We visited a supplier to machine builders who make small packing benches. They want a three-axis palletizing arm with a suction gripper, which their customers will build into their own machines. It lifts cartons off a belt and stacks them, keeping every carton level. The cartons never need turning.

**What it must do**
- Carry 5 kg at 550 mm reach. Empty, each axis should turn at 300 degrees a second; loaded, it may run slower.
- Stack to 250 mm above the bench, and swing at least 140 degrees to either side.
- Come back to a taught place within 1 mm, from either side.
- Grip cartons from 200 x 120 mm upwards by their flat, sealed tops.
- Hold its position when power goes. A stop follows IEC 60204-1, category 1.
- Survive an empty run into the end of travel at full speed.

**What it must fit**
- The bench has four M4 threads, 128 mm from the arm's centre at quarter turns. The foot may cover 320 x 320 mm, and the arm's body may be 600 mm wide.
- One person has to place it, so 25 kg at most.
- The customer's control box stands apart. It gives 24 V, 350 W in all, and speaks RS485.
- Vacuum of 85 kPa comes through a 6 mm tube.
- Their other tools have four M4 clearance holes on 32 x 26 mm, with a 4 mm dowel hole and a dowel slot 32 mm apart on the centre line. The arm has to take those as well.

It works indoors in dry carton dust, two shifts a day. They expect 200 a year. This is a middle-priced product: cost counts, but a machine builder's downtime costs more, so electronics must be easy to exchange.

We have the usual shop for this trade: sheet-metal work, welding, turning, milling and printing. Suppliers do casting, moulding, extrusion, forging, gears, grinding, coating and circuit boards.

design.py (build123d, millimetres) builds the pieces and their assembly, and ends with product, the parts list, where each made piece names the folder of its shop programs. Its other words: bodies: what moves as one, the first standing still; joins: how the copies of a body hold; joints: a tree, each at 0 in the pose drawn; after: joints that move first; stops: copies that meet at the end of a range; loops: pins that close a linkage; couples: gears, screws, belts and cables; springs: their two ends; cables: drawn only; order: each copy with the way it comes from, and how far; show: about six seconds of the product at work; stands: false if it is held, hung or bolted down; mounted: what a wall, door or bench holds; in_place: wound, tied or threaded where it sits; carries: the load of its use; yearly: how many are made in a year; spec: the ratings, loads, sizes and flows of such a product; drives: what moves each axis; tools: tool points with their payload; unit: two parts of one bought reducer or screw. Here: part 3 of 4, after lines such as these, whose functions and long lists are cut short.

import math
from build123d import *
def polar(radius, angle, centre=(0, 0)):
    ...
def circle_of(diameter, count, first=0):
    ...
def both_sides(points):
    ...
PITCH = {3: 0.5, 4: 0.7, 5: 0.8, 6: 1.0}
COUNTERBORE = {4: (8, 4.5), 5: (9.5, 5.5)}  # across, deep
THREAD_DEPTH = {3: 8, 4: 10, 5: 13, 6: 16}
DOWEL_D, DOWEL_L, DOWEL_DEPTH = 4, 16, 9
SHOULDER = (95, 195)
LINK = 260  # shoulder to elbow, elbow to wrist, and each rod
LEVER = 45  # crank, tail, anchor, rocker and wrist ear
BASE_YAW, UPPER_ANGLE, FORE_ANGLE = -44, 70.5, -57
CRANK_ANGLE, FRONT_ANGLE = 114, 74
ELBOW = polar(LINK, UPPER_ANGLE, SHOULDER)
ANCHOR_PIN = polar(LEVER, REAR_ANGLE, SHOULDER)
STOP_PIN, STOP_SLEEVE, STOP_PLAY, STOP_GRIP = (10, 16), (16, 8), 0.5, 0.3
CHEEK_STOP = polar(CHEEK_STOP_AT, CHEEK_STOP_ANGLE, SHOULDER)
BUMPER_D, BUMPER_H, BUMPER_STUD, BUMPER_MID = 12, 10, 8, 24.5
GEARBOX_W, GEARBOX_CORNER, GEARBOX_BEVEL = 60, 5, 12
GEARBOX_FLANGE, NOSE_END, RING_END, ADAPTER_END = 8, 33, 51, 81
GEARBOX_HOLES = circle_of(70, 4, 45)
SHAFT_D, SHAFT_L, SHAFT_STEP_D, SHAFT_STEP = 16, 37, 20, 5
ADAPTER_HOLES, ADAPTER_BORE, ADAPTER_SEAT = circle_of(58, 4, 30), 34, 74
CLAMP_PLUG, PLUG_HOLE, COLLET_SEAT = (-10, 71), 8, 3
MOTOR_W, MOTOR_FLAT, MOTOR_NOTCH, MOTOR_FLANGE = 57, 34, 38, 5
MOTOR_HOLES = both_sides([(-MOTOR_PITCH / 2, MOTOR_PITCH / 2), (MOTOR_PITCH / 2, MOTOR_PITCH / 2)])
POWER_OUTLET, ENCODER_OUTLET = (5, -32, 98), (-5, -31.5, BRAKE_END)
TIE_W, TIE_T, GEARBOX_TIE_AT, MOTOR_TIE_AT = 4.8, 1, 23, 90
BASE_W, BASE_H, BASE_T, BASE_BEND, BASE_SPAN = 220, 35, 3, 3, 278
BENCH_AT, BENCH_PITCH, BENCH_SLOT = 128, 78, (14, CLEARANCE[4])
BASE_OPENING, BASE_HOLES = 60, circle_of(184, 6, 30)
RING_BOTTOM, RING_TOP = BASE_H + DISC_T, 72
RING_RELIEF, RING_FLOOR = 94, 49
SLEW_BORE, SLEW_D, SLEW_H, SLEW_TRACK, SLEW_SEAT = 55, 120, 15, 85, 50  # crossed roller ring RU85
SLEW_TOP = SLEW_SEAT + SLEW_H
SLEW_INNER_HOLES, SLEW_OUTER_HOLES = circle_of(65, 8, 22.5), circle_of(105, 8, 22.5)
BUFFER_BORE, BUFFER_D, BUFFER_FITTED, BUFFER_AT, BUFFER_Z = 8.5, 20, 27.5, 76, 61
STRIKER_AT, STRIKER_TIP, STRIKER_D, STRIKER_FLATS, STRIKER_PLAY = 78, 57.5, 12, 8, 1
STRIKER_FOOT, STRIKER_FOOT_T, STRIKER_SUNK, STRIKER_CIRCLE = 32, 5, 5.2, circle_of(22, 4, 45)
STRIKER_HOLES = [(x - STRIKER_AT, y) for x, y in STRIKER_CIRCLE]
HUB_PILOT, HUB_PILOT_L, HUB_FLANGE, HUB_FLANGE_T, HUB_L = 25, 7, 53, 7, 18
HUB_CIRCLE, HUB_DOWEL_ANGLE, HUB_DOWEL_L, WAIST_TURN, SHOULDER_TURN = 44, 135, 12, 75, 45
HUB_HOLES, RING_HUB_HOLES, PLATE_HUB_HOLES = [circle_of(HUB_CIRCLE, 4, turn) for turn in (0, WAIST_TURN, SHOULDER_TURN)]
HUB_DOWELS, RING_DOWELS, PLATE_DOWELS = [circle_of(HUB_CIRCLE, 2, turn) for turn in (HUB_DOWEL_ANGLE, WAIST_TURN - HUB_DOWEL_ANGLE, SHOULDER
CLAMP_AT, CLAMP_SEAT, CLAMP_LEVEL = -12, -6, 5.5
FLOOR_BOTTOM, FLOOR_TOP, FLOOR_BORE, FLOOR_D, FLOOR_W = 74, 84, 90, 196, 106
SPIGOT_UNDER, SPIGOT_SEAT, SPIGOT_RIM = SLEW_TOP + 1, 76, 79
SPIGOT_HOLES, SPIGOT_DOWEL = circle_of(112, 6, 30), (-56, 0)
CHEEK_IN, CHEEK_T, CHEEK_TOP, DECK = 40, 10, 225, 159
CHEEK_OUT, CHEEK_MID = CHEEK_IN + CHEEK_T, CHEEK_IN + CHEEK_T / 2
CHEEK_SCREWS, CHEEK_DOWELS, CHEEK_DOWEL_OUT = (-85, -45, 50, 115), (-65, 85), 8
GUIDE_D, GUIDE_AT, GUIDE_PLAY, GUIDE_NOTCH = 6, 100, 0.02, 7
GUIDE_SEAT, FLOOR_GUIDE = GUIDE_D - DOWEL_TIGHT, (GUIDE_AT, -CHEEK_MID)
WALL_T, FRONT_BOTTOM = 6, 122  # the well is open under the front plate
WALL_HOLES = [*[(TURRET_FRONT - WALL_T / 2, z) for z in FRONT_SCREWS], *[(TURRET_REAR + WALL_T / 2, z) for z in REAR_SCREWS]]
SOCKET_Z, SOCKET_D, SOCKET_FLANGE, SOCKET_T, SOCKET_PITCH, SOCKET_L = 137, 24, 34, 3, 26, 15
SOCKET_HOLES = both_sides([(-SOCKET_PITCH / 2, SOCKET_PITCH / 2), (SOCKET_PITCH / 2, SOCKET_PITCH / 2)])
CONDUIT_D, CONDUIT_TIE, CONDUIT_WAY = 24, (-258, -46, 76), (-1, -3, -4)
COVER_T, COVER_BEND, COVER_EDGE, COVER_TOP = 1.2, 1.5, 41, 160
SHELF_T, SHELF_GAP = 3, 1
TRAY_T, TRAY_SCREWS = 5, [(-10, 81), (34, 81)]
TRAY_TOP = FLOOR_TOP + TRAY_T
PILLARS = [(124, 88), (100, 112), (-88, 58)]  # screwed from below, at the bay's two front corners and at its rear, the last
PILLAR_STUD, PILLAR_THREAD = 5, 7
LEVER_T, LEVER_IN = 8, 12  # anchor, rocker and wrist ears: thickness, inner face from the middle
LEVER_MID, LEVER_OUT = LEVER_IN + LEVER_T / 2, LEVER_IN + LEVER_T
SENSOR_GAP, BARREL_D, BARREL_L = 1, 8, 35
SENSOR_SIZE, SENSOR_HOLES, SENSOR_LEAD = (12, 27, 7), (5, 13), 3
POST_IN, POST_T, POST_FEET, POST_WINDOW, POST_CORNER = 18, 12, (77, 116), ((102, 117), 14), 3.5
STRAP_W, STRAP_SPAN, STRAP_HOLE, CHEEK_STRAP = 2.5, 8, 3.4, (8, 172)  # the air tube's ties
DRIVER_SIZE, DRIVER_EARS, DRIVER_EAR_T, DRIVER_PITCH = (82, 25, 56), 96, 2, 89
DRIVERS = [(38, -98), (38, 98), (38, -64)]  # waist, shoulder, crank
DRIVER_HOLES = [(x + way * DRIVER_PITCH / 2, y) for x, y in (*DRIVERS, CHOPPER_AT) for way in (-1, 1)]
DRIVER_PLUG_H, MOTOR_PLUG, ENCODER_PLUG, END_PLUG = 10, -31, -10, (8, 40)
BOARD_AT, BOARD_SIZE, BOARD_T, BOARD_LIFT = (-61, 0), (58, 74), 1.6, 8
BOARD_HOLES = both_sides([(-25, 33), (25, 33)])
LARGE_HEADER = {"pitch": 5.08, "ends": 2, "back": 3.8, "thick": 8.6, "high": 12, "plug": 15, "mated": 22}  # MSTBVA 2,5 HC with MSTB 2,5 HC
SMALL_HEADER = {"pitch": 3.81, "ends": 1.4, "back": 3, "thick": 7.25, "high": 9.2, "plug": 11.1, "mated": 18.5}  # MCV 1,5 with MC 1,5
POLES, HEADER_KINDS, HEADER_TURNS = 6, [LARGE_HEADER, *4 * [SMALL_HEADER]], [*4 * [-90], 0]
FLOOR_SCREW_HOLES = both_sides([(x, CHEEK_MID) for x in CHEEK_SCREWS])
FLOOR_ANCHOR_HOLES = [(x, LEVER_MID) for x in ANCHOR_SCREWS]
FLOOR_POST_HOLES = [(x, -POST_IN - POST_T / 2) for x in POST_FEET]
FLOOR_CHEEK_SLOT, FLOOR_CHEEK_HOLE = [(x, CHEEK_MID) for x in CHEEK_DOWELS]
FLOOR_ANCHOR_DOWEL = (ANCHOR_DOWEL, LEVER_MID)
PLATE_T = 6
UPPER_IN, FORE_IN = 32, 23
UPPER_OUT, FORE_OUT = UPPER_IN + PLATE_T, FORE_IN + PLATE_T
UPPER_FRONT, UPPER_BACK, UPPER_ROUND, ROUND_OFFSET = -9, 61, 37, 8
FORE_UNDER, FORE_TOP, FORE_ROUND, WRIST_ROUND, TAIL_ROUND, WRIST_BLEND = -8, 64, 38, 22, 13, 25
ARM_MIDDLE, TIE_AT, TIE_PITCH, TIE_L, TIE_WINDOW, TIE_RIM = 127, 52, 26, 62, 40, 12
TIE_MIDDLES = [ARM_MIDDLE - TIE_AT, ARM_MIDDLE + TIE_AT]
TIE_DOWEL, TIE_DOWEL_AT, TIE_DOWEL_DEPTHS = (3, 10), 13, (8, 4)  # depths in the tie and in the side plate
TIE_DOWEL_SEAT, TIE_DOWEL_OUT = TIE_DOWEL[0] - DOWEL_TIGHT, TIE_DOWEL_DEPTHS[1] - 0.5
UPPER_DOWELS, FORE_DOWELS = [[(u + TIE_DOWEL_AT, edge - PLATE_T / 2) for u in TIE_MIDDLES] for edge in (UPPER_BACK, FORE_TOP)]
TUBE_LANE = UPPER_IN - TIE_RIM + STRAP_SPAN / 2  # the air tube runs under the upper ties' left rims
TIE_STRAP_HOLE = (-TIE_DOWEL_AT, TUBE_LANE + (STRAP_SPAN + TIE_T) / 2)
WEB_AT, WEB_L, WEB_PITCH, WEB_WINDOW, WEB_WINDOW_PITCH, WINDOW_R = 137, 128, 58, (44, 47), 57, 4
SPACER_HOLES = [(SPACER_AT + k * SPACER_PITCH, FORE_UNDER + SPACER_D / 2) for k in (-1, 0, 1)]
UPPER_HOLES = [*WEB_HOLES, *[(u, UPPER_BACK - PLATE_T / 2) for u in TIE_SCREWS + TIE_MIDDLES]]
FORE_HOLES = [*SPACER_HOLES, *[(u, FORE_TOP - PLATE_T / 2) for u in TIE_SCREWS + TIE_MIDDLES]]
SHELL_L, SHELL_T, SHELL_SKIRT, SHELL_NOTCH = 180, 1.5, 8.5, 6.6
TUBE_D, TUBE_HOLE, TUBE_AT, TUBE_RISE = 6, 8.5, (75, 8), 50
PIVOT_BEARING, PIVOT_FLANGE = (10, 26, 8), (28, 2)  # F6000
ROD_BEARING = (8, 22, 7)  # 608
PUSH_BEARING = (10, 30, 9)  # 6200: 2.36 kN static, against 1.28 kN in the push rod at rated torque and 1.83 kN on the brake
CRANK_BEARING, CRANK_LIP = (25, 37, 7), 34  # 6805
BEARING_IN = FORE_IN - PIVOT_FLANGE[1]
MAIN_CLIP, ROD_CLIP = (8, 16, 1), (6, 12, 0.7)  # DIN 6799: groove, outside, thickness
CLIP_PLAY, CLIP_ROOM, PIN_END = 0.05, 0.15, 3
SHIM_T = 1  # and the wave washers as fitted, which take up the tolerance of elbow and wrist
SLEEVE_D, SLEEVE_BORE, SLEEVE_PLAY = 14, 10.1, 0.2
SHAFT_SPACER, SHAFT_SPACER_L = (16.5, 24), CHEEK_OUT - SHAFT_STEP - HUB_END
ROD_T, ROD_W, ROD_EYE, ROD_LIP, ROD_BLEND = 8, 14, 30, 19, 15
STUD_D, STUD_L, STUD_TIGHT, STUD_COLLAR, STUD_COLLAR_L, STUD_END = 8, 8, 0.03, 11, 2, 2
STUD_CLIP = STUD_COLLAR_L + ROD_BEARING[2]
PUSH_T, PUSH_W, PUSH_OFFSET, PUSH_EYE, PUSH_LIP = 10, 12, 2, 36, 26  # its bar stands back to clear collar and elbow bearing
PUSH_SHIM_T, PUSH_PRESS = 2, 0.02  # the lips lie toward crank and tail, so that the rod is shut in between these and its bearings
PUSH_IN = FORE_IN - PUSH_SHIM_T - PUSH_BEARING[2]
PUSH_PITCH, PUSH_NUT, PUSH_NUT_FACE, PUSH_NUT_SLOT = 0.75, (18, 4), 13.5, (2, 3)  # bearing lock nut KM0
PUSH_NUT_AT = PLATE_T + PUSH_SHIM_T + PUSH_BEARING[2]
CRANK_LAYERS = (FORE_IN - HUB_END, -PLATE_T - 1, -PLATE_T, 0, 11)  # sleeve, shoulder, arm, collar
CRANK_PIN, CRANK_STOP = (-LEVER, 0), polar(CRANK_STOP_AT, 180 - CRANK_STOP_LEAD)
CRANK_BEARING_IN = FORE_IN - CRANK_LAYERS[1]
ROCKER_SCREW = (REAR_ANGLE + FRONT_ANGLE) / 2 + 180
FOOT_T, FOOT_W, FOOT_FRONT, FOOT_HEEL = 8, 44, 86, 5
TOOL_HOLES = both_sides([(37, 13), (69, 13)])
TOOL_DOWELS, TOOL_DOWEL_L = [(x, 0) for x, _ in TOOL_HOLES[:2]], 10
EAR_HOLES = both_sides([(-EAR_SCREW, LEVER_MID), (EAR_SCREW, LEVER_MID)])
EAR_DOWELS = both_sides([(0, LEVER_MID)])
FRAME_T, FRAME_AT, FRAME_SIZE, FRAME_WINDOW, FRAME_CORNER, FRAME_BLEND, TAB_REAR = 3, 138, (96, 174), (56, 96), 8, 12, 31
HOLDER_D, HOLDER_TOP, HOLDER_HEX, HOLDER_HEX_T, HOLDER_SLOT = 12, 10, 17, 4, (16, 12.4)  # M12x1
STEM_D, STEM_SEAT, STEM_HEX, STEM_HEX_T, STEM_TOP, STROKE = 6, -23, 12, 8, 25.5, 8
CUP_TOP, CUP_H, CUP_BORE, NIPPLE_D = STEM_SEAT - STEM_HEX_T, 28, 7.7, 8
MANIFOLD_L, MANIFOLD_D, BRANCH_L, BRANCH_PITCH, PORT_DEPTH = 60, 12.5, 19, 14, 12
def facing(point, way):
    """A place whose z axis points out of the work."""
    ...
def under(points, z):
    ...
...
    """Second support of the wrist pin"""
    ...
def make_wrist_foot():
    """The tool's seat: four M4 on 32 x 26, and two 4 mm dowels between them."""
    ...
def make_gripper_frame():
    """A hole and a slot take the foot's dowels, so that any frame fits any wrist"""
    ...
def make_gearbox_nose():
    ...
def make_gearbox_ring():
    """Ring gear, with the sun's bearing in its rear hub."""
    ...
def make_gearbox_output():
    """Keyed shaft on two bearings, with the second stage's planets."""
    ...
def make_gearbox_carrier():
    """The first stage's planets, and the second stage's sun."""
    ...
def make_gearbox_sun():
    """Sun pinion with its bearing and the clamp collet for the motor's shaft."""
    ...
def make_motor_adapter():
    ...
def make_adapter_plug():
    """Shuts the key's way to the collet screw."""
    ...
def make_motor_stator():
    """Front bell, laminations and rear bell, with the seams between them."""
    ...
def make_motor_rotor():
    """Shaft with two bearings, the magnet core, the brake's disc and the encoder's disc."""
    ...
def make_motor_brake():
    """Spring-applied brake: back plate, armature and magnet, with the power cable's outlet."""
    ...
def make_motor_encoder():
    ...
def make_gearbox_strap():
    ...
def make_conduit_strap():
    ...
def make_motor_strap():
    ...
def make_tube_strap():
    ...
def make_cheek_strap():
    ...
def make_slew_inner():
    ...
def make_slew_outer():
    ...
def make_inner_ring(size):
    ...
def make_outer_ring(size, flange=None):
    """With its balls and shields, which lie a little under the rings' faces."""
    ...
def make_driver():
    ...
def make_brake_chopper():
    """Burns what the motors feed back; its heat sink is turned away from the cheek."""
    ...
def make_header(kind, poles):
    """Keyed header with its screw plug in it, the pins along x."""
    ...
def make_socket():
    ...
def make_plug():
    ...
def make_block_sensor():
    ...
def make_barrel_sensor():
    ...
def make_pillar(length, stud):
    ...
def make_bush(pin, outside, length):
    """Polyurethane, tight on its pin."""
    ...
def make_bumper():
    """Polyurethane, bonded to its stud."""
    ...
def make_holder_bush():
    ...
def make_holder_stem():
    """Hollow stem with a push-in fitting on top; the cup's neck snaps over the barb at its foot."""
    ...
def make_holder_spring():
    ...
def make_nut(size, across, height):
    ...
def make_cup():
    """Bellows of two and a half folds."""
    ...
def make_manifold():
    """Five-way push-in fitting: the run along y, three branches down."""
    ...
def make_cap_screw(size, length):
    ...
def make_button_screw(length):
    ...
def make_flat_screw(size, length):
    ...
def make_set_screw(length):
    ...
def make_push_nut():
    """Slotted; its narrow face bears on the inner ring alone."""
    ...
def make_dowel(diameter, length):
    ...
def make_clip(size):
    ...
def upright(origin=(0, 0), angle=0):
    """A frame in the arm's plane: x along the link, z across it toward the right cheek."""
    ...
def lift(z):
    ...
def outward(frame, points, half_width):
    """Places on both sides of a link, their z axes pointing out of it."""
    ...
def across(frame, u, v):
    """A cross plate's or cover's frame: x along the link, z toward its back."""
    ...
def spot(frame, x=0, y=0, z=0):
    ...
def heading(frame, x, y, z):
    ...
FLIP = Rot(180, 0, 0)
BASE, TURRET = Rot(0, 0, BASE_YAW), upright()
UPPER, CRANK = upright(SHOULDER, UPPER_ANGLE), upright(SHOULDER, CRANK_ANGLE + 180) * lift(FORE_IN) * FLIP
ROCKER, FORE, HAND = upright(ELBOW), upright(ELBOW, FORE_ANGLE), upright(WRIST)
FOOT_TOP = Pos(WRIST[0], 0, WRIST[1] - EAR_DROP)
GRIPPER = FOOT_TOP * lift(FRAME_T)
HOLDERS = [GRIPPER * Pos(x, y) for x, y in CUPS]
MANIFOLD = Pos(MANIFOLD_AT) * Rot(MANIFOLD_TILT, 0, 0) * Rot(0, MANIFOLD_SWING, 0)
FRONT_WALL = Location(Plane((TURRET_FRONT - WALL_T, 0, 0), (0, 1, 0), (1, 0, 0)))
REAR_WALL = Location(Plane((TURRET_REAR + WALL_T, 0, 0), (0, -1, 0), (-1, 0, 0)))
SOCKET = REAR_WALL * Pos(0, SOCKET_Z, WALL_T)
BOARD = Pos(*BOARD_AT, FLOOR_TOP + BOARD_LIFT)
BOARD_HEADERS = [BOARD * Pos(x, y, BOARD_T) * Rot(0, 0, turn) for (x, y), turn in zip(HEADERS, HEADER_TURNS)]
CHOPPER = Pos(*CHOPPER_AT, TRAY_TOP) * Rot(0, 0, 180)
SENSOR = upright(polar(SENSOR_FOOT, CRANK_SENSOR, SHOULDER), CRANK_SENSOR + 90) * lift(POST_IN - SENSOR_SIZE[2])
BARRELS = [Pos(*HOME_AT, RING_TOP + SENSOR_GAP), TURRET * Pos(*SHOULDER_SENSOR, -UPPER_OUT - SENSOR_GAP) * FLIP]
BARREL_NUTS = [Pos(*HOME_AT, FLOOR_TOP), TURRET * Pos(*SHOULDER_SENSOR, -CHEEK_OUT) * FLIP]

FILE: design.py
BUFFER, STRIKER = BASE * Pos(BUFFER_AT, 0, BUFFER_Z) * Rot(90, 0, 0), Pos(-STRIKER_AT, 0, FLOOR_BOTTOM + STRIKER_SUNK) * FLIP
POST = TURRET * lift(POST_IN)
BUMPERS = [CRANK * facing(*HORN_BUMPER), POST * facing(*POST_BUMPER)]
# right and left cheek, crank: z = 0 on the pin's free end
STOPS = [*outward(TURRET, [CHEEK_STOP], CHEEK_IN - STOP_SLEEVE[1]), CRANK * Pos(*CRANK_STOP, CRANK_LAYERS[2] - STOP_SLEEVE[1])]
TIE_DOWELS = [*outward(UPPER, UPPER_DOWELS, UPPER_IN + TIE_DOWEL_OUT - TIE_DOWEL[1]), *outward(FORE, FORE_DOWELS, FORE_IN + TIE_DOWEL_OUT - TIE_DOWEL[1])]
TUBE_LEVEL = UPPER_BACK - PLATE_T - TUBE_D / 2
TUBE_STRAPS = [UPPER * Pos(u + TIE_STRAP_HOLE[0], TUBE_LEVEL, -TUBE_LANE) * Rot(0, 90, 0) for u in TIE_MIDDLES]
WELL_TOP = (CHEEK_STRAP[0], CHEEK_IN - TUBE_D / 2, CHEEK_STRAP[1])

# waist, shoulder, crank
GEARBOXES = [lift(SPIGOT_SEAT) * Rot(0, 0, -90), upright(SHOULDER) * lift(-CHEEK_OUT) * FLIP, upright(SHOULDER) * lift(CHEEK_OUT)]
MOTORS = [box * lift(ADAPTER_END) * Rot(0, 0, turn) for box, turn in zip(GEARBOXES, (0, 180, 0))]
HUBS = [BASE * Rot(0, 0, WAIST_TURN) * lift(RING_FLOOR + HUB_FLANGE_T) * FLIP, UPPER * Rot(0, 0, SHOULDER_TURN) * lift(-UPPER_IN)]
OUTPUTS = [BASE * Rot(0, 0, WAIST_TURN) * lift(SPIGOT_SEAT), HUBS[1] * lift(UPPER_IN - CHEEK_OUT) * FLIP, CRANK * lift(FORE_IN - CHEEK_OUT) * FLIP]
CLAMPS = [hub * facing((CLAMP_AT, CLAMP_SEAT, end - CLAMP_LEVEL), (0, -1, 0)) for hub, end in zip([*HUBS, CRANK], (HUB_L, HUB_L, CRANK_LAYERS[4]))]

PUSH_PLANE = upright(polar(LEVER, CRANK_ANGLE, SHOULDER), UPPER_ANGLE) * lift(PUSH_IN)
PUSH_EYES = [PUSH_PLANE * Pos(eye) for eye in ROD_EYES]
PUSH_PINS = [place * lift(FORE_OUT - PUSH_IN) * FLIP for place in PUSH_EYES]
# lower and upper levelling rod: z = 0 on the face that their pins stand on
ROD_PLANES = [upright(ANCHOR_PIN, UPPER_ANGLE) * lift(-LEVER_IN), upright(polar(LEVER, FRONT_ANGLE, ELBOW), FORE_ANGLE) * lift(-LEVER_IN)]
STUDS = [plane * Pos(eye) for plane in ROD_PLANES for eye in ROD_EYES]
SHIMS = [ROCKER * lift(FORE_OUT), ROCKER * lift(-BEARING_IN), HAND * lift(LEVER_OUT)]
WAVE_WASHERS = [ROCKER * lift(-FORE_OUT - SHIM_T), HAND * lift(-BEARING_IN)]
PIVOTS = [*outward(UPPER, [(LINK, 0)], UPPER_IN - PIVOT_FLANGE[1]), *outward(FORE, [(0, 0)], BEARING_IN), *outward(FORE, [(LINK, 0)], BEARING_IN)]
SET_SCREW_L = 6
SET_SCREWS = [frame * facing((*polar(PIVOT_BEARING[0] / 2 + SET_SCREW_L, angle), -LEVER_MID), (*polar(1, angle), 0)) for frame, angle in ((ROCKER, ROCKER_SCREW), (HAND, 180))]
COVER_PLACES = [facing((x + way[0] * COVER_T, side * CHEEK_MID, z + way[1] * COVER_T), (way[0], 0, way[1])) for side in (1, -1) for (x, z), way in CHEEK_COVER_HOLES[:5]]

if __name__ == "__main__":
    m3x6, m3x8, m3x12_button = make_button_screw(6), make_button_screw(8), make_button_screw(12)
    bench_screw = make_cap_screw(4, BASE_T)
    m3x6_cap, m3x10, m3x12, m3x16 = make_cap_screw(3, 6), make_cap_screw(3, 10), make_cap_screw(3, 12), make_cap_screw(3, 16)
    m4x10, m4x12, m4x30 = make_cap_screw(4, 10), make_cap_screw(4, 12), make_cap_screw(4, 30)
    m5x12, m5x16, m5x20, m6x20 = make_cap_screw(5, 12), make_cap_screw(5, 16), make_cap_screw(5, 20), make_cap_screw(6, 20)
    m4x12_flat, m5x10_flat, m5x12_flat = make_flat_screw(4, 12), make_flat_screw(5, 10), make_flat_screw(5, 12)
    set_screw, dowel = make_set_screw(SET_SCREW_L), make_dowel(DOWEL_D, DOWEL_L)
    hub_dowel, tie_dowel, tool_dowel = make_dowel(DOWEL_D, HUB_DOWEL_L), make_dowel(*TIE_DOWEL), make_dowel(DOWEL_D, TOOL_DOWEL_L)
    stop_pin, stop_sleeve, bumper, buffer_cap = make_dowel(*STOP_PIN), make_bush(STOP_PIN[0], *STOP_SLEEVE), make_bumper(), make_buffer_cap()
    hub, cheek, shelf, rod, rod_pin = make_drive_hub(), make_cheek(), make_shelf(), make_rod(), make_rod_pin()
    push_pin, push_nut, push_inner, push_outer = make_push_pin(), make_push_nut(), make_inner_ring(PUSH_BEARING), make_outer_ring(PUSH_BEARING)
    tray, upper_tie, forearm_tie, spacer = make_tray(), make_upper_tie(), make_forearm_tie(), make_forearm_spacer()
    nose, annulus, output, carrier, sun, adapter = make_gearbox_nose(), make_gearbox_ring(), make_gearbox_output(), make_gearbox_carrier(), make_gearbox_sun(), make_motor_adapter()
    stator, rotor, brake, encoder, gearbox_strap = make_motor_stator(), make_motor_rotor(), make_motor_brake(), make_motor_encoder(), make_gearbox_strap()
    pivot_inner, pivot_outer = make_inner_ring(PIVOT_BEARING), make_outer_ring(PIVOT_BEARING, PIVOT_FLANGE)

    rod_inner, rod_outer, main_clip, rod_clip = make_inner_ring(ROD_BEARING), make_outer_ring(ROD_BEARING), make_clip(MAIN_CLIP), make_clip(ROD_CLIP)
    shim, push_shim = [ring_of(SLEEVE_BORE, 16, thickness) for thickness in (SHIM_T, PUSH_SHIM_T)]
    wave_washer = ring_of(10.2, 15, SHIM_T)
    driver, header, tube_tie, adapter_plug = make_driver(), make_header(SMALL_HEADER, POLES), make_tube_strap(), make_adapter_plug()
    barrel, barrel_nut = make_barrel_sensor(), make_nut(BARREL_D, 13, 4)
    tall_pillar, short_pillar = make_pillar(DECK - TRAY_TOP, stud=False), make_pillar(BOARD_LIFT, stud=True)
    bush, stem, spring, holder_nut, cup = make_holder_bush(), make_holder_stem(), make_holder_spring(), make_nut(HOLDER_D, HOLDER_HEX, 5), make_cup()
    sunk = COUNTERBORE[5][1]

    assembly = Compound(children=[
        BASE * make_base(),  # Base-1
        *[BASE * Pos(x, y, BASE_T) * bench_screw for x, y in circle_of(2 * BENCH_AT, 4)],  # Bench screw
        BASE * lift(BASE_H) * make_ring_disc(),  # Ring disc-1
        BASE * make_turntable_ring(),  # Turntable ring-1
        *[BASE * place * m6x20 for place in under(BASE_HOLES, BASE_H - BASE_T)],  # Base screw
        BASE * lift(SLEW_SEAT) * make_slew_outer(),  # Slew outer ring-1
        *[BASE * Pos(x, y, SLEW_TOP - sunk) * m5x20 for x, y in SLEW_OUTER_HOLES],  # Outer race screw
        lift(SLEW_SEAT) * make_slew_inner(),  # Slew inner ring-1
        make_spigot(),  # Spigot-1
        *[Pos(x, y, SPIGOT_SEAT - sunk) * m5x16 for x, y in SLEW_INNER_HOLES],  # Inner race screw
        BUFFER * lift(-BUFFER_FITTED / 2) * ring_of(BUFFER_BORE, BUFFER_D, BUFFER_FITTED),  # Buffer-1
        *[place * buffer_cap for place in outward(BUFFER, [(0, 0)], BUFFER_FITTED / 2)],  # Buffer cap
        STRIKER * make_striker(),  # Striker-1
        *[Pos(x, y, FLOOR_TOP) * m5x10_flat for x, y in STRIKER_HOLES],  # Striker screw
        *[place * bumper for place in BUMPERS],  # Bumper
        *[place * stop_pin for place in STOPS],  # Stop pin
        *[place * stop_sleeve for place in STOPS],  # Stop sleeve
        *[place * hub for place in HUBS],  # Drive hub
        *[place * Pos(x, y, level) * hub_dowel for place, level in zip(HUBS, (0, HUB_FLANGE_T - HUB_DOWEL_L)) for x, y in HUB_DOWELS],  # Hub dowel
        *[BASE * screw * m5x20 for screw in under(RING_HUB_HOLES, RING_BOTTOM)],  # Waist hub screw
        *[HUBS[1] * screw * m5x12_flat for screw in under(HUB_HOLES, -PLATE_T)],  # Hub screw
        OUTPUTS[1] * lift(-SHAFT_STEP - SHAFT_SPACER_L) * make_shaft_spacer(),  # Shaft spacer-1
        *[place * m4x12 for place in CLAMPS],  # Clamp screw
        make_turret_floor(),  # Turret floor-1
        *[Pos(x, y, FLOOR_TOP - sunk) * m5x12 for x, y in SPIGOT_HOLES],  # Floor screw
        Pos(*SPIGOT_DOWEL, FLOOR_TOP - DOWEL_L) * dowel,  # Spigot dowel-1
        Pos(*FLOOR_CHEEK_SLOT, FLOOR_TOP - CHEEK_DOWEL_OUT) * dowel,  # Floor dowel-1
        Pos(*FLOOR_CHEEK_HOLE, FLOOR_TOP - CHEEK_DOWEL_OUT) * dowel,  # Floor dowel-2
        Pos(*FLOOR_ANCHOR_DOWEL, FLOOR_BOTTOM) * dowel,  # Floor dowel-3
        Pos(*FLOOR_GUIDE, FLOOR_BOTTOM) * make_dowel(GUIDE_D, DOWEL_L),  # Guide pin-1
        *[TURRET * lift(level) * cheek for level in (-CHEEK_OUT, CHEEK_IN)],  # Cheek
        TURRET * lift(-LEVER_OUT) * make_anchor(),  # Anchor-1
        *[place * m5x16 for place in under(FLOOR_SCREW_HOLES, FLOOR_BOTTOM + sunk)],  # Cheek screw
        *[place * m4x12 for place in under(FLOOR_ANCHOR_HOLES, FLOOR_BOTTOM + COUNTERBORE[4][1])],  # Anchor screw
        FRONT_WALL * make_front_plate(),  # Front plate-1
        REAR_WALL * make_rear_plate(),  # Rear plate-1
        *[place * m3x16 for place in outward(TURRET, WALL_HOLES, CHEEK_OUT)],  # Wall screw
        POST * make_sensor_post(),  # Sensor post-1
        *[place * m5x16 for place in under(FLOOR_POST_HOLES, FLOOR_BOTTOM + sunk)],  # Post foot screw
        *[FRONT_WALL * Pos(x, y, WALL_T) * m4x12_flat for x, y in FRONT_PLATE_HOLES],  # Post screw
        SENSOR * make_block_sensor(),  # Crank sensor-1
        *[SENSOR * screw * m3x12_button for screw in under([(0, y) for y in SENSOR_HOLES], 0)],  # Sensor screw
        *[place * barrel for place in BARRELS],  # Home sensor
        *[place * barrel_nut for place in BARREL_NUTS],  # Sensor nut
        *[place * nose for place in GEARBOXES],  # Gearbox nose
        *[place * annulus for place in GEARBOXES],  # Gearbox ring
        *[place * output for place in OUTPUTS],  # Gearbox output
        *[place * carrier for place in GEARBOXES],  # Gearbox carrier
        *[place * sun for place in GEARBOXES],  # Gearbox sun
        *[place * Pos(x, y, GEARBOX_FLANGE) * m5x16 for place in GEARBOXES for x, y in GEARBOX_HOLES],  # Gearbox screw
        *[place * facing((COLLET_SEAT, *CLAMP_PLUG), (1, 0, 0)) * m4x12 for place in GEARBOXES],  # Collet screw
        *[place * adapter for place in GEARBOXES],  # Motor adapter
        *[place * facing((GEARBOX_W / 2, *CLAMP_PLUG), (1, 0, 0)) * adapter_plug for place in GEARBOXES],  # Adapter plug
        *[place * Pos(x, y, ADAPTER_SEAT) * m4x30 for place in GEARBOXES for x, y in ADAPTER_HOLES],  # Adapter screw
        *[place * stator for place in MOTORS],  # Motor stator
        *[place * rotor for place in MOTORS],  # Motor rotor
        *[place * brake for place in MOTORS],  # Motor brake
        *[place * encoder for place in MOTORS],  # Motor encoder
        *[place * Pos(x, y, MOTOR_FLANGE) * m4x12 for place in MOTORS for x, y in MOTOR_HOLES],  # Motor screw
        MOTORS[0] * lift(MOTOR_TIE_AT) * make_motor_strap(),  # Motor strap-1
        *[place * lift(GEARBOX_TIE_AT) * gearbox_strap for place in GEARBOXES[1:]],  # Gearbox strap
        *[place * tray for place in (lift(FLOOR_TOP), lift(TRAY_TOP) * FLIP)],  # Tray
        *[Pos(x, y, TRAY_TOP) * m4x12 for x, y in both_sides(TRAY_SCREWS)],  # Tray screw
        *[Pos(x, y, TRAY_TOP) * driver for x, y in DRIVERS],  # Driver
        CHOPPER * make_brake_chopper(),  # Brake chopper-1
        *[Pos(x, y, TRAY_TOP + DRIVER_EAR_T) * m3x6_cap for x, y in DRIVER_HOLES],  # Driver screw
        *[BOARD * Pos(x, y, -BOARD_LIFT) * short_pillar for x, y in BOARD_HOLES],  # Board pillar
        BOARD * make_junction_board(),  # Junction board-1
        BOARD_HEADERS[0] * make_header(LARGE_HEADER, POLES),  # Supply header-1
        *[place * header for place in BOARD_HEADERS[1:4]],  # Board header
        BOARD_HEADERS[4] * make_header(SMALL_HEADER, 2),  # Chopper header-1
        *[BOARD * Pos(x, y, BOARD_T) * m3x6 for x, y in BOARD_HOLES],  # Board screw
        SOCKET * make_socket(),  # Socket-1
        *[SOCKET * Pos(x, y, SOCKET_T) * m3x8 for x, y in SOCKET_HOLES],  # Socket screw
        SOCKET * make_plug(),  # Cable plug-1
        facing(CONDUIT_TIE, CONDUIT_WAY) * make_conduit_strap(),  # Conduit strap-1
        *[Pos(x, y, TRAY_TOP) * tall_pillar for x, y in both_sides(PILLARS)],  # Shelf pillar
        *[place * m3x10 for place in under(both_sides(PILLARS), FLOOR_TOP)],  # Pillar screw
        *[place * shelf for place in (lift(DECK), lift(DECK + SHELF_T) * FLIP)],  # Shelf
        lift(DECK) * make_rear_lid(),  # Rear lid-1
        *[Pos(x, y, DECK + SHELF_T) * m3x8 for x, y in both_sides(PILLARS)],  # Shelf screw
        *[Pos(x, y, DECK + SHELF_T) * m3x8 for x, y in LID_HOLES],  # Lid screw
        make_left_cover(),  # Left cover-1
        make_right_cover(),  # Right cover-1
        *[place * m3x6 for place in COVER_PLACES],  # Cover screw
        CRANK * make_crank(),  # Crank-1
        UPPER * lift(CRANK_BEARING_IN) * make_inner_ring(CRANK_BEARING),  # Crank inner ring-1
        UPPER * lift(CRANK_BEARING_IN) * make_outer_ring(CRANK_BEARING),  # Crank outer ring-1
        UPPER * lift(UPPER_IN) * make_right_upper_plate(),  # Right upper plate-1
        UPPER * lift(-UPPER_OUT) * make_left_upper_plate(),  # Left upper plate-1
        across(UPPER, WEB_AT, UPPER_FRONT) * make_web(),  # Web-1
        *[across(UPPER, u, UPPER_BACK - PLATE_T) * upper_tie for u in TIE_MIDDLES],  # Upper tie
        *[place * tie_dowel for place in TIE_DOWELS],  # Tie dowel
        *[place * lift(-STRAP_W / 2) * tube_tie for place in TUBE_STRAPS],  # Tube strap
        Pos(WELL_TOP) * lift(-STRAP_W / 2) * make_cheek_strap(),  # Cheek strap-1
        *[place * m3x12 for place in outward(UPPER, UPPER_HOLES[:7], UPPER_OUT)],  # Upper arm screw
        across(UPPER, ARM_MIDDLE, UPPER_BACK) * make_upper_cover(),  # Upper cover-1
        *[place * m3x12_button for place in outward(UPPER, UPPER_HOLES[7:], UPPER_OUT + SHELL_T)],  # Upper cover screw
        FORE * lift(FORE_IN) * make_right_forearm_plate(),  # Right forearm plate-1
        FORE * lift(-FORE_OUT) * make_left_forearm_plate(),  # Left forearm plate-1
        *[across(FORE, u, FORE_TOP - PLATE_T) * forearm_tie for u in TIE_MIDDLES],  # Forearm tie
        *[FORE * Pos(u, v) * spacer for u, v in SPACER_HOLES],  # Forearm spacer
        *[place * m3x12 for place in outward(FORE, FORE_HOLES[:7], FORE_OUT)],  # Forearm screw
        across(FORE, ARM_MIDDLE, FORE_TOP) * make_forearm_cover(),  # Forearm cover-1
        *[place * m3x12_button for place in outward(FORE, FORE_HOLES[7:], FORE_OUT + SHELL_T)],  # Forearm cover screw
        *[place * pivot_outer for place in PIVOTS],  # Pivot outer ring
        *[place * pivot_inner for place in PIVOTS],  # Pivot inner ring
        ROCKER * make_elbow_pin(),  # Elbow pin-1
        HAND * make_wrist_pin(),  # Wrist pin-1
        *[place * Rot(0, 0, -90) * main_clip for place in outward(ROCKER, [(0, 0)], UPPER_OUT + CLIP_ROOM) + outward(HAND, [(0, 0)], FORE_OUT + CLIP_ROOM)],  # Main clip
        *[place * shim for place in SHIMS],  # Shim
        *[place * wave_washer for place in WAVE_WASHERS],  # Wave washer
        ROCKER * lift(-LEVER_IN) * make_long_sleeve(),  # Long sleeve-1
        ROCKER * lift(-LEVER_OUT) * make_rocker(),  # Rocker-1
        *[place * set_screw for place in SET_SCREWS],  # Set screw
        PUSH_PLANE * lift(PUSH_T) * FLIP * make_push_rod(),  # Push rod-1
        *[place * push_pin for place in PUSH_PINS],  # Push pin
        *[place * lift(PLATE_T) * push_shim for place in PUSH_PINS],  # Push shim
        *[place * push_outer for place in PUSH_EYES],  # Push outer ring
        *[place * push_inner for place in PUSH_EYES],  # Push inner ring
        *[place * lift(PUSH_NUT_AT) * push_nut for place in PUSH_PINS],  # Push nut
        *[plane * lift(STUD_CLIP - ROD_T) * rod for plane in ROD_PLANES],  # Rod
        *[place * rod_pin for place in STUDS],  # Rod pin
        *[place * lift(STUD_COLLAR_L) * rod_outer for place in STUDS],  # Rod outer ring
        *[place * lift(STUD_COLLAR_L) * rod_inner for place in STUDS],  # Rod inner ring
        *[place * lift(STUD_CLIP) * Rot(0, 0, 180 * (k % 2)) * rod_clip for k, place in enumerate(STUDS)],  # Rod clip
        HAND * lift(-LEVER_OUT) * make_tall_ear(),  # Tall ear-1
        HAND * lift(LEVER_IN) * make_short_ear(),  # Short ear-1
        FOOT_TOP * lift(-FOOT_T) * make_wrist_foot(),  # Wrist foot-1
        *[FOOT_TOP * Pos(x, y, -FOOT_T) * dowel for x, y in EAR_DOWELS],  # Ear dowel
        *[FOOT_TOP * place * m4x12 for place in under(EAR_HOLES, COUNTERBORE[4][1] - FOOT_T)],  # Ear screw
        *[GRIPPER * Pos(x, y, -TOOL_DOWEL_L) * tool_dowel for x, y in TOOL_DOWELS],  # Tool dowel
        FOOT_TOP * make_gripper_frame(),  # Gripper frame-1
        *[GRIPPER * Pos(x, y) * m4x10 for x, y in TOOL_HOLES],  # Tool screw
        *[place * bush for place in HOLDERS],  # Holder bush
        *[place * stem for place in HOLDERS],  # Holder stem
        *[place * lift(STEM_SEAT) * spring for place in HOLDERS],  # Holder spring
        *[place * holder_nut for place in HOLDERS],  # Holder nut
        *[place * lift(CUP_TOP) * cup for place in HOLDERS],  # Cup
        MANIFOLD * make_manifold(),  # Manifold-1
    ])


# ================================================================ the product
def copies(name, last, first=1):
    return [f"{name}-{k}" for k in range(first, last + 1)]


def four(name, axis):
    """The four copies that belong to drive 1, 2 or 3."""
    return copies(name, 4 * axis, 4 * axis - 3)


def made(name, material, finish):
    return {name: {"folder": name.lower().replace(" ", "_"), "material": material, "finish": finish}}


def female(size, points, start, stop):
    return [{"male": False, "d": size, "pitch": PITCH[size], "from": [x, y, start], "to": [x, y, stop]} for x, y in points]


def fine(male, size, pitch, start, stop):
    return [{"male": male, "d": size, "pitch": pitch, "from": [0, 0, start], "to": [0, 0, stop]}]


def bought(name, finish, material, grams, threads=None):
    return {"bought": name, "finish": finish, "material": material, "grams": grams, **({"threads": threads} if threads else {})}


def pillar_threads(length, stud):
    return fine(stud, 3, PITCH[3], 0, -PILLAR_STUD if stud else PILLAR_THREAD) + female(3, [(0, 0)], length, length - PILLAR_THREAD)


def put(what, way=None, travel=None):
    return {"put": what if isinstance(what, list) else [what], **({"from": list(way), "travel": travel} if way else {})}


def route(body, corners, radius):
    """A cable's way along straight runs with rounded corners."""
    corners = [Vector(*c) for c in corners]
    ways = [(b - a).normalized() for a, b in zip(corners, corners[1:])]
    points = [(corners[0], ways[0])]
    for corner, before, after in zip(corners[1:], ways, ways[1:]):
        half = math.radians(before.get_angle(after)) / 2
        middle = corner + (after - before).normalized() * radius * (1 / math.cos(half) - 1)
        points += [(corner - before * radius * math.tan(half), before), (middle, (before + after).normalized()), (corner + after * radius * math.tan(half), after)]
    points.append((corners[-1], ways[-1]))
    kept = [p for k, p in enumerate(points) if k in (0, len(points) - 1) or min((p[0] - points[k - 1][0]).length, (p[0] - corners[-1]).length) > 1]
    return [[body, [round(c, 2) for c in at], [round(c, 3) for c in way]] for at, way in kept]


def curve(body, points, first=None, last=None):
    """A free-hanging cable's way through the points."""
    points = [Vector(*p) for p in points]
    runs = [(b - a).normalized() for a, b in zip(points, points[1:])]
    ways = [Vector(*first) if first else runs[0], *[a + b for a, b in zip(runs, runs[1:])], Vector(*last) if last else runs[-1]]
    return [[body, [round(c, 2) for c in at], [round(c, 3) for c in way.normalized()]] for at, way in zip(points, ways)]


def cable(diameter, finish, *parts):
    return {"d": diameter, "finish": finish, "through": [point for part in parts for point in part]}


def wired(diameter, finish, corners):
    return cable(diameter, finish, route("turret", corners, 3.1 * diameter))


def driver_plug(axis, x, y=0, z=DRIVER_SIZE[2] + DRIVER_PLUG_H):
    return (DRIVERS[axis][0] + x, DRIVERS[axis][1] + y, TRAY_TOP + z)


def header_plug(k, rise=0, along=0):
    return spot(BOARD_HEADERS[k], along, 0, HEADER_KINDS[k]["mated"] + rise)


def shoulder_cables(axis, side):
    """From a lying motor along its underside, through the strap and back under the hood, down to its driver."""
    power, signal = spot(MOTORS[axis], *POWER_OUTLET), spot(MOTORS[axis], *ENCODER_OUTLET)
    motor, encoder, level = driver_plug(axis, MOTOR_PLUG), driver_plug(axis, ENCODER_PLUG), SHOULDER[1]
    u_turn = [[(x, y, level)] if side > 0 else [] for x, y in ((motor[0], 55), (encoder[0], 63))]  # the left driver stands further out
    return [wired(6, "black rubber", [power, (power[0], side * 212, 160), (61.5, side * 180, 159), (61.5, side * 140, level), (61.5, side * 55, level), *u_turn[0],
                                      (*motor[:2], level), motor]),
            wired(4.5, "black rubber", [signal, (signal[0], side * 228, 157), (56, side * 192, 152), (56, side * 140, level), (56, side * 63, level), *u_turn[1],
                                        (*encoder[:2], 183), encoder])]


def under_ties():
    """The air tube's way up the inside of the upper arm, through both straps."""
    return [["upper arm", spot(UPPER, u + way * TIE_L / 2, TUBE_LEVEL, -TUBE_LANE), heading(UPPER, 1, 0, 0)] for u in TIE_MIDDLES for way in (-1, 1)]


def under_cover():
    """The air tube's way in and out of the forearm's cover."""
    return [["forearm", spot(FORE, ARM_MIDDLE + u, FORE_TOP + v), heading(FORE, *polar(1, angle), 0)] for u, v, angle in
            ((-TUBE_AT[0], TUBE_AT[1], -35), (-55, 3.5, 5), (-20, 8, 5), (20, 8, -5), (55, 3.5, -5), (TUBE_AT[0], TUBE_AT[1], 42))]


def in_port(mouth, way):
    """A tube's end, from the bottom of a port of the manifold to its mouth."""
    return [["wrist", spot(MANIFOLD, *(m - depth * w for m, w in zip(mouth, way))), heading(MANIFOLD, *way)] for depth in (PORT_DEPTH, 0)]


def branch(mouth, way, cup, *between):
    """From a port of the manifold down into a cup's fitting."""
    port, top = in_port(mouth, way), spot(HOLDERS[cup - 1], z=STEM_TOP)
    fitting = [[f"cup {cup}", spot(HOLDERS[cup - 1], z=STEM_TOP - depth), list(BELOW)] for depth in (0, 10)]
    return cable(TUBE_D, TUBE, port, curve("wrist", [port[1][1], *between, top])[1:-1], fitting)


ANODISED, BRIGHT, WHITE, TUBE = "black anodised", "stainless steel", "white paint", "#e6e4dc plastic"
AL, STAINLESS, PIN_STEEL = "aluminium 6061-T6", "stainless steel 304", "stainless steel 303"
GEARBOX = "helical planetary gearbox, 60 mm frame, two stages, 20:1, 3 arcmin, 16 mm keyed shaft"
MOTOR = "closed-loop stepper motor NEMA 23, 3 N m, 5 A, with 24 V spring brake 2 N m and 1000-line encoder"
SLEW, PIVOT = "crossed roller bearing RU85, 55 x 120 x 15, sealed", "flanged ball bearing F6000-2Z, 10 x 26 x 8"
HOLDER = "sprung suction cup holder M12x1, 8 mm stroke, spring 0.8 x 8.6 of free length 22, push-in for 6 mm tube"
SCREWS = {"Base screw": "ISO4762 M6x20", "Outer race screw": "ISO4762 M5x20", "Inner race screw": "ISO4762 M5x16", "Waist hub screw": "ISO4762 M5x20",
          "Hub screw": "ISO10642 M5x12", "Floor screw": "ISO4762 M5x12", "Cheek screw": "ISO4762 M5x16", "Anchor screw": "ISO4762 M4x12", "Wall screw": "ISO4762 M3x16",
          "Post screw": "ISO10642 M4x12", "Post foot screw": "ISO4762 M5x16", "Striker screw": "ISO10642 M5x10", "Pillar screw": "ISO4762 M3x10",
          "Sensor screw": "ISO7380 M3x12", "Gearbox screw": "ISO4762 M5x16", "Adapter screw": "ISO4762 M4x30", "Motor screw": "ISO4762 M4x12",
          "Tray screw": "ISO4762 M4x12", "Collet screw": "ISO4762 M4x12", "Driver screw": "ISO4762 M3x6", "Board screw": "ISO7380 M3x6", "Socket screw": "ISO7380 M3x8", "Shelf screw": "ISO7380 M3x8", "Lid screw": "ISO7380 M3x8",
          "Cover screw": "ISO7380 M3x6", "Upper arm screw": "ISO4762 M3x12", "Upper cover screw": "ISO7380 M3x12", "Forearm screw": "ISO4762 M3x12",
          "Forearm cover screw": "ISO7380 M3x12", "Set screw": "ISO4026 M4x6", "Ear screw": "ISO4762 M4x12", "Tool screw": "ISO4762 M4x10", "Sensor nut": "ISO4035 M8x1",
          "Spigot dowel": "ISO2338 4x16", "Floor dowel": "ISO2338 4x16", "Ear dowel": "ISO2338 4x16", "Hub dowel": "ISO2338 4x12", "Tool dowel": "ISO2338 4x10",
          "Tie dowel": "ISO2338 3x10", "Stop pin": "ISO2338 10x16", "Guide pin": "ISO2338 6x16"}
ABOVE, BELOW, RIGHT, LEFT, AHEAD, BEHIND = (0, 0, 1), (0, 0, -1), (0, -1, 0), (0, 1, 0), (1, 0, 0), (-1, 0, 0)
AXES = ("waist", "shoulder", "crank")
DRIVE_WAYS = (ABOVE, LEFT, RIGHT)
ROD_BODIES = ("lower rod", "upper rod")
LINKAGE = list(zip(("push rod", *ROD_BODIES), (PUSH_PLANE, *ROD_PLANES), ("crank", "turret", "rocker"), ("forearm", "rocker", "wrist")))


def gearbox_parts(axis):
    return [f"Gearbox {part}-{axis}" for part in ("nose", "ring", "output", "carrier", "sun")]


def drive_case(axis):
    return [*[f"{part}-{axis}" for part in ("Gearbox nose", "Gearbox ring", "Motor adapter", "Motor stator", "Motor brake", "Motor encoder")],
            *four("Gearbox screw", axis), *four("Adapter screw", axis), *four("Motor screw", axis)]


def motor_steps(axis):
    """The collet's screw comes loose in the gearbox; it stands in the order where it is tightened"""
    way, aside = DRIVE_WAYS[axis - 1], heading(GEARBOXES[axis - 1], 1, 0, 0)
    return [put(four("Gearbox screw", axis), way, 70), put(f"Motor adapter-{axis}", way, 40), put(four("Adapter screw", axis), way, 45),
            put([f"Motor {part}-{axis}" for part in ("stator", "rotor", "brake", "encoder")], way, 40), put(four("Motor screw", axis), way, 150),
            put(f"Collet screw-{axis}", aside, 120), put(f"Adapter plug-{axis}", aside, 90)]

def bay_steps(k, side, units):
    """A side bay is built on its tray, and slid in under the gearbox; its leads are plugged in afterwards, through the window and from the open side."""
    screws = [f"Driver screw-{2 * n - m}" for n in units for m in (1, 0)]
    return [{"group": f"bay {k}", "steps": [put(f"Tray-{k}"), put([[*copies("Driver", 3), "Brake chopper-1"][n - 1] for n in units], ABOVE, 10),
                                            put(screws, ABOVE, 75), put(copies("Shelf pillar", 3 * k, 3 * k - 2), ABOVE, 80),
                                            put(copies("Pillar screw", 3 * k, 3 * k - 2), BELOW, 15),
                                            put(f"Shelf-{k}", ABOVE, 10), put(copies("Shelf screw", 3 * k, 3 * k - 2), ABOVE, 15)]},
            {"put": [f"@bay {k}"], "path": [[75 * c for c in side], [-420, 0, 0]]}, put(copies("Tray screw", 2 * k, 2 * k - 1), ABOVE, 165)]


def rod_pin_parts(*numbers):
    return [f"{part}-{k}" for k in numbers for part in ("Rod pin", "Rod inner ring", "Rod clip")]


def push_pin_parts(k):
    return [f"Push pin-{k}", f"Push shim-{k}", f"Push inner ring-{k}", f"Push nut-{k}"]


def stop_parts(*numbers):
    return [f"Stop {part}-{k}" for k in numbers for part in ("pin", "sleeve")]


def bearing(kind, k):
    return [f"{kind} outer ring-{k}", f"{kind} inner ring-{k}"]


def stop_steps(k, side):
    return [put(f"Stop pin-{k}", side, 20), put(f"Stop sleeve-{k}", side, 12)]


def rod_steps(k, way):
    """A levelling rod takes its bearings, is led in beside its pins and pushed onto them."""
    aside = [(STUD_CLIP + STUD_END - 0.9) * c for c in RIGHT]
    return [{"group": ROD_BODIES[k - 1], "steps": [put(f"Rod-{k}"), put(bearing("Rod", 2 * k - 1), RIGHT, 12), put(bearing("Rod", 2 * k), RIGHT, 12)]},
            {"put": [f"@{ROD_BODIES[k - 1]}"], "path": [aside, [380 * c for c in way]]},
            put(f"Rod clip-{2 * k - 1}", heading(STUDS[2 * k - 2], -1, 0, 0), 14), put(f"Rod clip-{2 * k}", heading(STUDS[2 * k - 1], 1, 0, 0), 14)]


def hinge(name, on_body, moves, at, travel=None):
    return {"name": name, "type": "hinge", "on": on_body, "moves": moves, "at": [at[0], 0, at[1]], "axis": list(RIGHT), **({"range": travel} if travel else {})}


product = {
    "name": "Three-axis palletizing arm with suction gripper",
    "yearly": 200,
    "pieces": {
        **made("Base", "mild steel S235", "black paint"), **made("Ring disc", STAINLESS, BRIGHT), **made("Turntable ring", AL, "polished aluminium"),
        **made("Spigot", AL, "aluminium"), **made("Drive hub", "steel C45", "blackened steel"), **made("Crank", "aluminium 7075-T6", ANODISED),
        **{name: piece for title in ("Turret floor", "Cheek", "Anchor", "Front plate", "Rear plate", "Sensor post", "Right upper plate", "Left upper plate", "Web", "Upper tie",
                                     "Right forearm plate", "Left forearm plate", "Forearm tie", "Forearm spacer", "Rocker", "Rod", "Push rod", "Tall ear", "Short ear", "Wrist foot")
           for name, piece in made(title, AL, ANODISED).items()},
        **made("Tray", "aluminium 5052-H32", ANODISED), **made("Shelf", "aluminium 5052-H32", ANODISED), **made("Rear lid", "aluminium 5052-H32", ANODISED),
        **made("Left cover", "steel DC01", WHITE), **made("Right cover", "steel DC01", WHITE), **made("Upper cover", "PA12", WHITE), **made("Forearm cover", "PA12", WHITE),
        **made("Elbow pin", PIN_STEEL, BRIGHT), **made("Wrist pin", PIN_STEEL, BRIGHT), **made("Rod pin", PIN_STEEL, BRIGHT),
        **made("Long sleeve", PIN_STEEL, BRIGHT), **made("Shaft spacer", PIN_STEEL, BRIGHT), **made("Gripper frame", STAINLESS, BRIGHT),
        **made("Push pin", "alloy steel 42CrMo4", "zinc steel"), **made("Striker", "alloy steel 42CrMo4", "zinc steel"), **made("Buffer cap", "alloy steel 42CrMo4", "zinc steel"),
        **made("Junction board", "FR4", "green plastic"),
        **{name: {"bought": size, "finish": BRIGHT} for name, size in SCREWS.items()},
        "Bench screw": {"bought": "ISO4762 M4x3", "finish": BRIGHT},
        "Clamp screw": {"bought": "ISO4762 M4x12", "finish": "blackened steel"},  # class 12.9
        "Main clip": {"bought": "DIN6799 8", "finish": BRIGHT}, "Rod clip": {"bought": "DIN6799 6", "finish": BRIGHT},
        "Shim": bought("shim ring DIN 988 10 x 16 x 1", "steel", "steel", 1), "Push shim": bought("spacer washer 10 x 16 x 2, ground", "steel", "steel", 2),
        "Wave washer": bought("wave spring washer 10.2 x 15 x 0.25, free height 1.6, 30 N at 1", "steel", "spring steel", 0.2),
        "Push nut": bought("bearing lock nut DIN 981 KM0, M10x0.75", "steel", "steel", 4, fine(False, PUSH_BEARING[0], PUSH_PITCH, 0, PUSH_NUT[1])),
        "Push outer ring": {"bought": "BEARING 6200"}, "Push inner ring": {"bought": "BEARING 6200"},
        "Rod outer ring": {"bought": "BEARING 608"}, "Rod inner ring": {"bought": "BEARING 608"},
        "Crank outer ring": {"bought": "BEARING 6805"}, "Crank inner ring": {"bought": "BEARING 6805"},
        "Pivot outer ring": bought(PIVOT, BRIGHT, "bearing steel 100Cr6", 15), "Pivot inner ring": bought(PIVOT, BRIGHT, "bearing steel 100Cr6", 6),
        "Slew outer ring": bought(SLEW, "steel", "bearing steel 100Cr6", 650),
        "Slew inner ring": bought(SLEW, "steel", "bearing steel 100Cr6", 350, female(5, SLEW_INNER_HOLES, SLEW_H, 0)),
        "Gearbox nose": bought(GEARBOX, "#e2d8b4 paint", "aluminium", 230),
        "Gearbox ring": bought(GEARBOX, "blackened steel", "steel", 250, female(4, ADAPTER_HOLES, RING_END, RING_END - THREAD_DEPTH[4])),
        "Gearbox output": bought(GEARBOX, "steel", "steel", 330), "Gearbox carrier": bought(GEARBOX, "steel", "steel", 95),
        "Gearbox sun": bought(GEARBOX, "steel", "steel", 90, [{"male": False, "d": 4, "pitch": PITCH[4], "from": [-0.5, *CLAMP_PLUG], "to": [-9.5, *CLAMP_PLUG]}]),
        "Adapter plug": bought("blanking plug for an 8 mm hole", "black plastic", "LDPE", 0.4),
        "Motor adapter": bought("NEMA 23 adapter flange for the 60 mm frame", ANODISED, "aluminium", 200, female(4, MOTOR_HOLES, ADAPTER_END, ADAPTER_END - THREAD_DEPTH[4])),
        "Motor stator": bought(MOTOR, "black paint", "steel", 900), "Motor rotor": bought(MOTOR, "steel", "steel", 380),
        "Motor brake": bought(MOTOR, "black paint", "steel", 520), "Motor encoder": bought(MOTOR, "black plastic", "ABS", 50),
        "Motor strap": bought("cable tie 4.8 x 300", "white plastic", "PA6", 2), "Gearbox strap": bought("cable tie 4.8 x 300", "white plastic", "PA6", 2),
        "Conduit strap": bought("cable tie 4.8 x 120", "white plastic", "PA6", 0.6),
        "Tube strap": bought("cable tie 2.5 x 100", "white plastic", "PA6", 0.2), "Cheek strap": bought("cable tie 2.5 x 100", "white plastic", "PA6", 0.2),
        "Driver": bought("closed-loop stepper driver 24 V, 5.6 A, RS485, with separate logic and brake supplies, brake output, home input and plugs", "black paint", "aluminium", 190),
        "Brake chopper": bought("regenerative clamp for a 24 V bus, on at 26.5 V, with 4 ohm resistor, 175 W peak and 15 W mean, and plug", "black paint", "aluminium", 110),
        "Supply header": bought("keyed terminal header with screw plug, 6 poles, 5.08 mm, 16 A", "green plastic", "PA6", 12),
        "Board header": bought("keyed terminal header with screw plug, 6 poles, 3.81 mm, 8 A", "green plastic", "PA6", 6),
        "Chopper header": bought("keyed terminal header with screw plug, 2 poles, 3.81 mm, 8 A", "green plastic", "PA6", 2),
        "Socket": bought("keyed circular flange socket, 24 mm, 6 poles, two of them 25 A", "chrome", "zinc", 40, fine(True, SOCKET_D, 1.5, SOCKET_L, 5)),
        "Cable plug": bought("keyed circular cable plug, 24 mm, 6 poles, two of them 25 A, with conduit gland", "black plastic", "PA6", 60, fine(False, SOCKET_D, 1.5, 5, SOCKET_L)),
        "Crank sensor": bought("inductive proximity sensor 12 x 27 x 7, end-sensing, 24 V, 2 mm on all metals", "grey plastic", "PBT-GF30", 8),
        "Home sensor": bought("inductive proximity sensor M8x1, flush, 24 V, 2 mm on all metals", "nickel", "brass", 12, fine(True, BARREL_D, 1, 0, BARREL_L)),
        "Shelf pillar": bought("hexagon spacer M3 x 70, female at both ends", "nickel", "brass", 15, pillar_threads(DECK - TRAY_TOP, stud=False)),
        "Board pillar": bought("hexagon spacer M3 x 8, male and female", "nickel", "brass", 2, pillar_threads(BOARD_LIFT, stud=True)),
        "Buffer": bought("polyurethane spring 20 x 8.5 of free length 28, 90 Shore A", "black rubber", "TPU", 9),
        "Bumper": bought("polyurethane bumper 12 x 10 with M4 x 8 stud, 90 Shore A", "black rubber", "TPU", 3, fine(True, 4, PITCH[4], 0, -BUMPER_STUD)),
        "Stop sleeve": bought("polyurethane bush 16 x 8 for a 10 mm pin, 90 Shore A", "black rubber", "TPU", 1),
        "Holder bush": bought(HOLDER, "nickel", "brass", 16, fine(True, HOLDER_D, 1, HOLDER_TOP, -FRAME_T)), "Holder stem": bought(HOLDER, "nickel", "brass", 22),
        "Holder spring": bought(HOLDER, BRIGHT, "stainless steel 304", 0.6),
        "Holder nut": bought("panel nut M12x1, 17 across flats", "nickel", "brass", 6, fine(False, HOLDER_D, 1, 0, 5)),
        "Cup": bought("bellows suction cup 30 mm, 2.5 folds", "white silicone", "silicone", 5),
        "Manifold": bought("five-way push-in fitting PK6 for 6 mm tube", "white plastic", "PBT-GF30", 16),
    },
    "bodies": {
        "base": ["Base-1"],
        "turret": ["Slew inner ring-1", "Spigot-1", *copies("Inner race screw", 8), "Striker-1", *copies("Striker screw", 4), "Turret floor-1", *copies("Floor screw", 6), "Spigot dowel-1",
                   *copies("Floor dowel", 3), "Guide pin-1", "Cheek-1", "Cheek-2", "Anchor-1", *copies("Cheek screw", 8), *copies("Anchor screw", 2), "Front plate-1", "Rear plate-1", *copies("Wall screw", 10),
                   "Sensor post-1", *copies("Post screw", 2), *copies("Post foot screw", 2), "Bumper-2", "Crank sensor-1", *copies("Sensor screw", 2), *copies("Home sensor", 2), *copies("Sensor nut", 2),
                   *drive_case(1), *drive_case(2), *drive_case(3), "Motor strap-1", "Conduit strap-1", *copies("Gearbox strap", 2), *copies("Tray", 2), *copies("Tray screw", 4),
                   *copies("Driver", 3), "Brake chopper-1", *copies("Driver screw", 8), *copies("Adapter plug", 3), "Cheek strap-1", *stop_parts(1, 2), "Chopper header-1",
                   *copies("Board pillar", 4), "Junction board-1", "Supply header-1", *copies("Board header", 3), *copies("Board screw", 4), "Socket-1", *copies("Socket screw", 4), "Cable plug-1",
                   *copies("Shelf pillar", 6), *copies("Pillar screw", 6), *copies("Shelf", 2), "Rear lid-1", *copies("Shelf screw", 6), *copies("Lid screw", 4), "Left cover-1", "Right cover-1",
                   *copies("Cover screw", 10), *rod_pin_parts(1)],
        "upper arm": ["Right upper plate-1", "Left upper plate-1", "Web-1", *copies("Upper tie", 2), *copies("Tie dowel", 4), *copies("Upper arm screw", 14), "Upper cover-1",
                      *copies("Upper cover screw", 4), *copies("Tube strap", 2), "Drive hub-2", *copies("Hub screw", 4), *copies("Hub dowel", 4, 3), "Clamp screw-2", "Gearbox output-2",
                      "Shaft spacer-1", "Crank outer ring-1", *copies("Pivot outer ring", 2)],
        "crank": ["Crank-1", "Clamp screw-3", "Gearbox output-3", "Bumper-1", "Crank inner ring-1", *push_pin_parts(1), *stop_parts(3)],
        "rocker": ["Rocker-1", "Elbow pin-1", "Set screw-1", *copies("Pivot inner ring", 4), *copies("Shim", 2), "Wave washer-1", "Long sleeve-1", *copies("Main clip", 2),
                   *rod_pin_parts(2, 3)],
        "forearm": ["Right forearm plate-1", "Left forearm plate-1", *copies("Forearm tie", 2), *copies("Tie dowel", 8, 5), *copies("Forearm spacer", 3), *copies("Forearm screw", 14),
                    "Forearm cover-1", *copies("Forearm cover screw", 4), *copies("Pivot outer ring", 6, 3), *push_pin_parts(2)],
        "wrist": ["Tall ear-1", "Short ear-1", "Wrist foot-1", *copies("Ear dowel", 2), *copies("Ear screw", 4), "Wrist pin-1", "Set screw-2", *copies("Pivot inner ring", 6, 5),
                  "Shim-3", "Wave washer-2", *copies("Main clip", 4, 3), *rod_pin_parts(4), "Gripper frame-1", *copies("Tool dowel", 2), *copies("Tool screw", 4),
                  *copies("Holder bush", 4), *copies("Holder nut", 4), *copies("Holder spring", 4), "Manifold-1"],
        "push rod": ["Push rod-1", *copies("Push outer ring", 2)],
        **{body: [f"Rod-{k}", *copies("Rod outer ring", 2 * k, 2 * k - 1)] for k, body in enumerate(ROD_BODIES, 1)},
        **{f"{axis} rotor": [f"Motor rotor-{k}", f"Gearbox sun-{k}", f"Collet screw-{k}"] for k, axis in enumerate(AXES, 1)},
        **{f"{axis} carrier": [f"Gearbox carrier-{k}"] for k, axis in enumerate(AXES, 1)},
        **{f"cup {k}": [f"Holder stem-{k}", f"Cup-{k}"] for k in range(1, 5)},
    },
    "joins": [
        *[[f"Gearbox output-{k}", hub_copy, "clamp"] for k, hub_copy in enumerate(("Drive hub-1", "Drive hub-2", "Crank-1"), 1)],
        *[[f"Motor rotor-{k}", f"Gearbox sun-{k}", "clamp"] for k in (1, 2, 3)],
        *[[f"Adapter plug-{k}", f"Motor adapter-{k}", "press"] for k in (1, 2, 3)],
        *[[pin, "Turret floor-1", "press"] for pin in ("Spigot dowel-1", "Floor dowel-3", "Guide pin-1")],
        *[[pin, "Cheek-1", "press"] for pin in copies("Floor dowel", 2)],
        *[[pin, "Wrist foot-1", "press"] for pin in (*copies("Ear dowel", 2), *copies("Tool dowel", 2))],
        *[[f"Hub dowel-{k}", f"Drive hub-{(k + 1) // 2}", "press"] for k in range(1, 5)],
        *[[f"Tie dowel-{k}", tie, "press"] for k, tie in enumerate(2 * copies("Upper tie", 2) + 2 * copies("Forearm tie", 2), 1)],
        *[[f"Stop pin-{k}", carrier, "press"] for k, carrier in enumerate(("Cheek-2", "Cheek-1", "Crank-1"), 1)],
        *[[f"Stop sleeve-{k}", f"Stop pin-{k}", "press"] for k in (1, 2, 3)], *[["Buffer-1", cap, "press"] for cap in copies("Buffer cap", 2)],
        ["Crank outer ring-1", "Right upper plate-1", "press"], ["Crank inner ring-1", "Crank-1", "press"],
        *[[f"Pivot outer ring-{k}", f"{plate} plate-1", "press"] for k, plate in enumerate(("Right upper", "Left upper", *2 * ("Right forearm", "Left forearm")), 1)],
        ["Push pin-1", "Crank-1", "press"], ["Push pin-2", "Right forearm plate-1", "press"], *[[f"Push outer ring-{k}", "Push rod-1", "press"] for k in (1, 2)],
        *[[f"Rod pin-{k}", f"{lever}-1", "press"] for k, lever in enumerate(("Anchor", "Rocker", "Rocker", "Tall ear"), 1)],
        *[[f"Rod outer ring-{k}", f"Rod-{(k + 1) // 2}", "press"] for k in range(1, 5)],
        *[[f"Rod clip-{k}", f"Rod pin-{k}", "snap"] for k in range(1, 5)],
        *[[f"Main clip-{k}", "Elbow pin-1" if k < 3 else "Wrist pin-1", "snap"] for k in range(1, 5)],
        *[[header, "Junction board-1", "solder"] for header in ("Supply header-1", *copies("Board header", 3), "Chopper header-1")],
        ["Motor strap-1", "Motor brake-1", "tie"], ["Gearbox strap-1", "Gearbox nose-2", "tie"], ["Gearbox strap-2", "Gearbox nose-3", "tie"],
        ["Cheek strap-1", "Cheek-1", "tie"], *[[f"Tube strap-{k}", f"Upper tie-{k}", "tie"] for k in (1, 2)],
        *[[f"Cup-{k}", f"Holder stem-{k}", "snap"] for k in range(1, 5)],
    ],
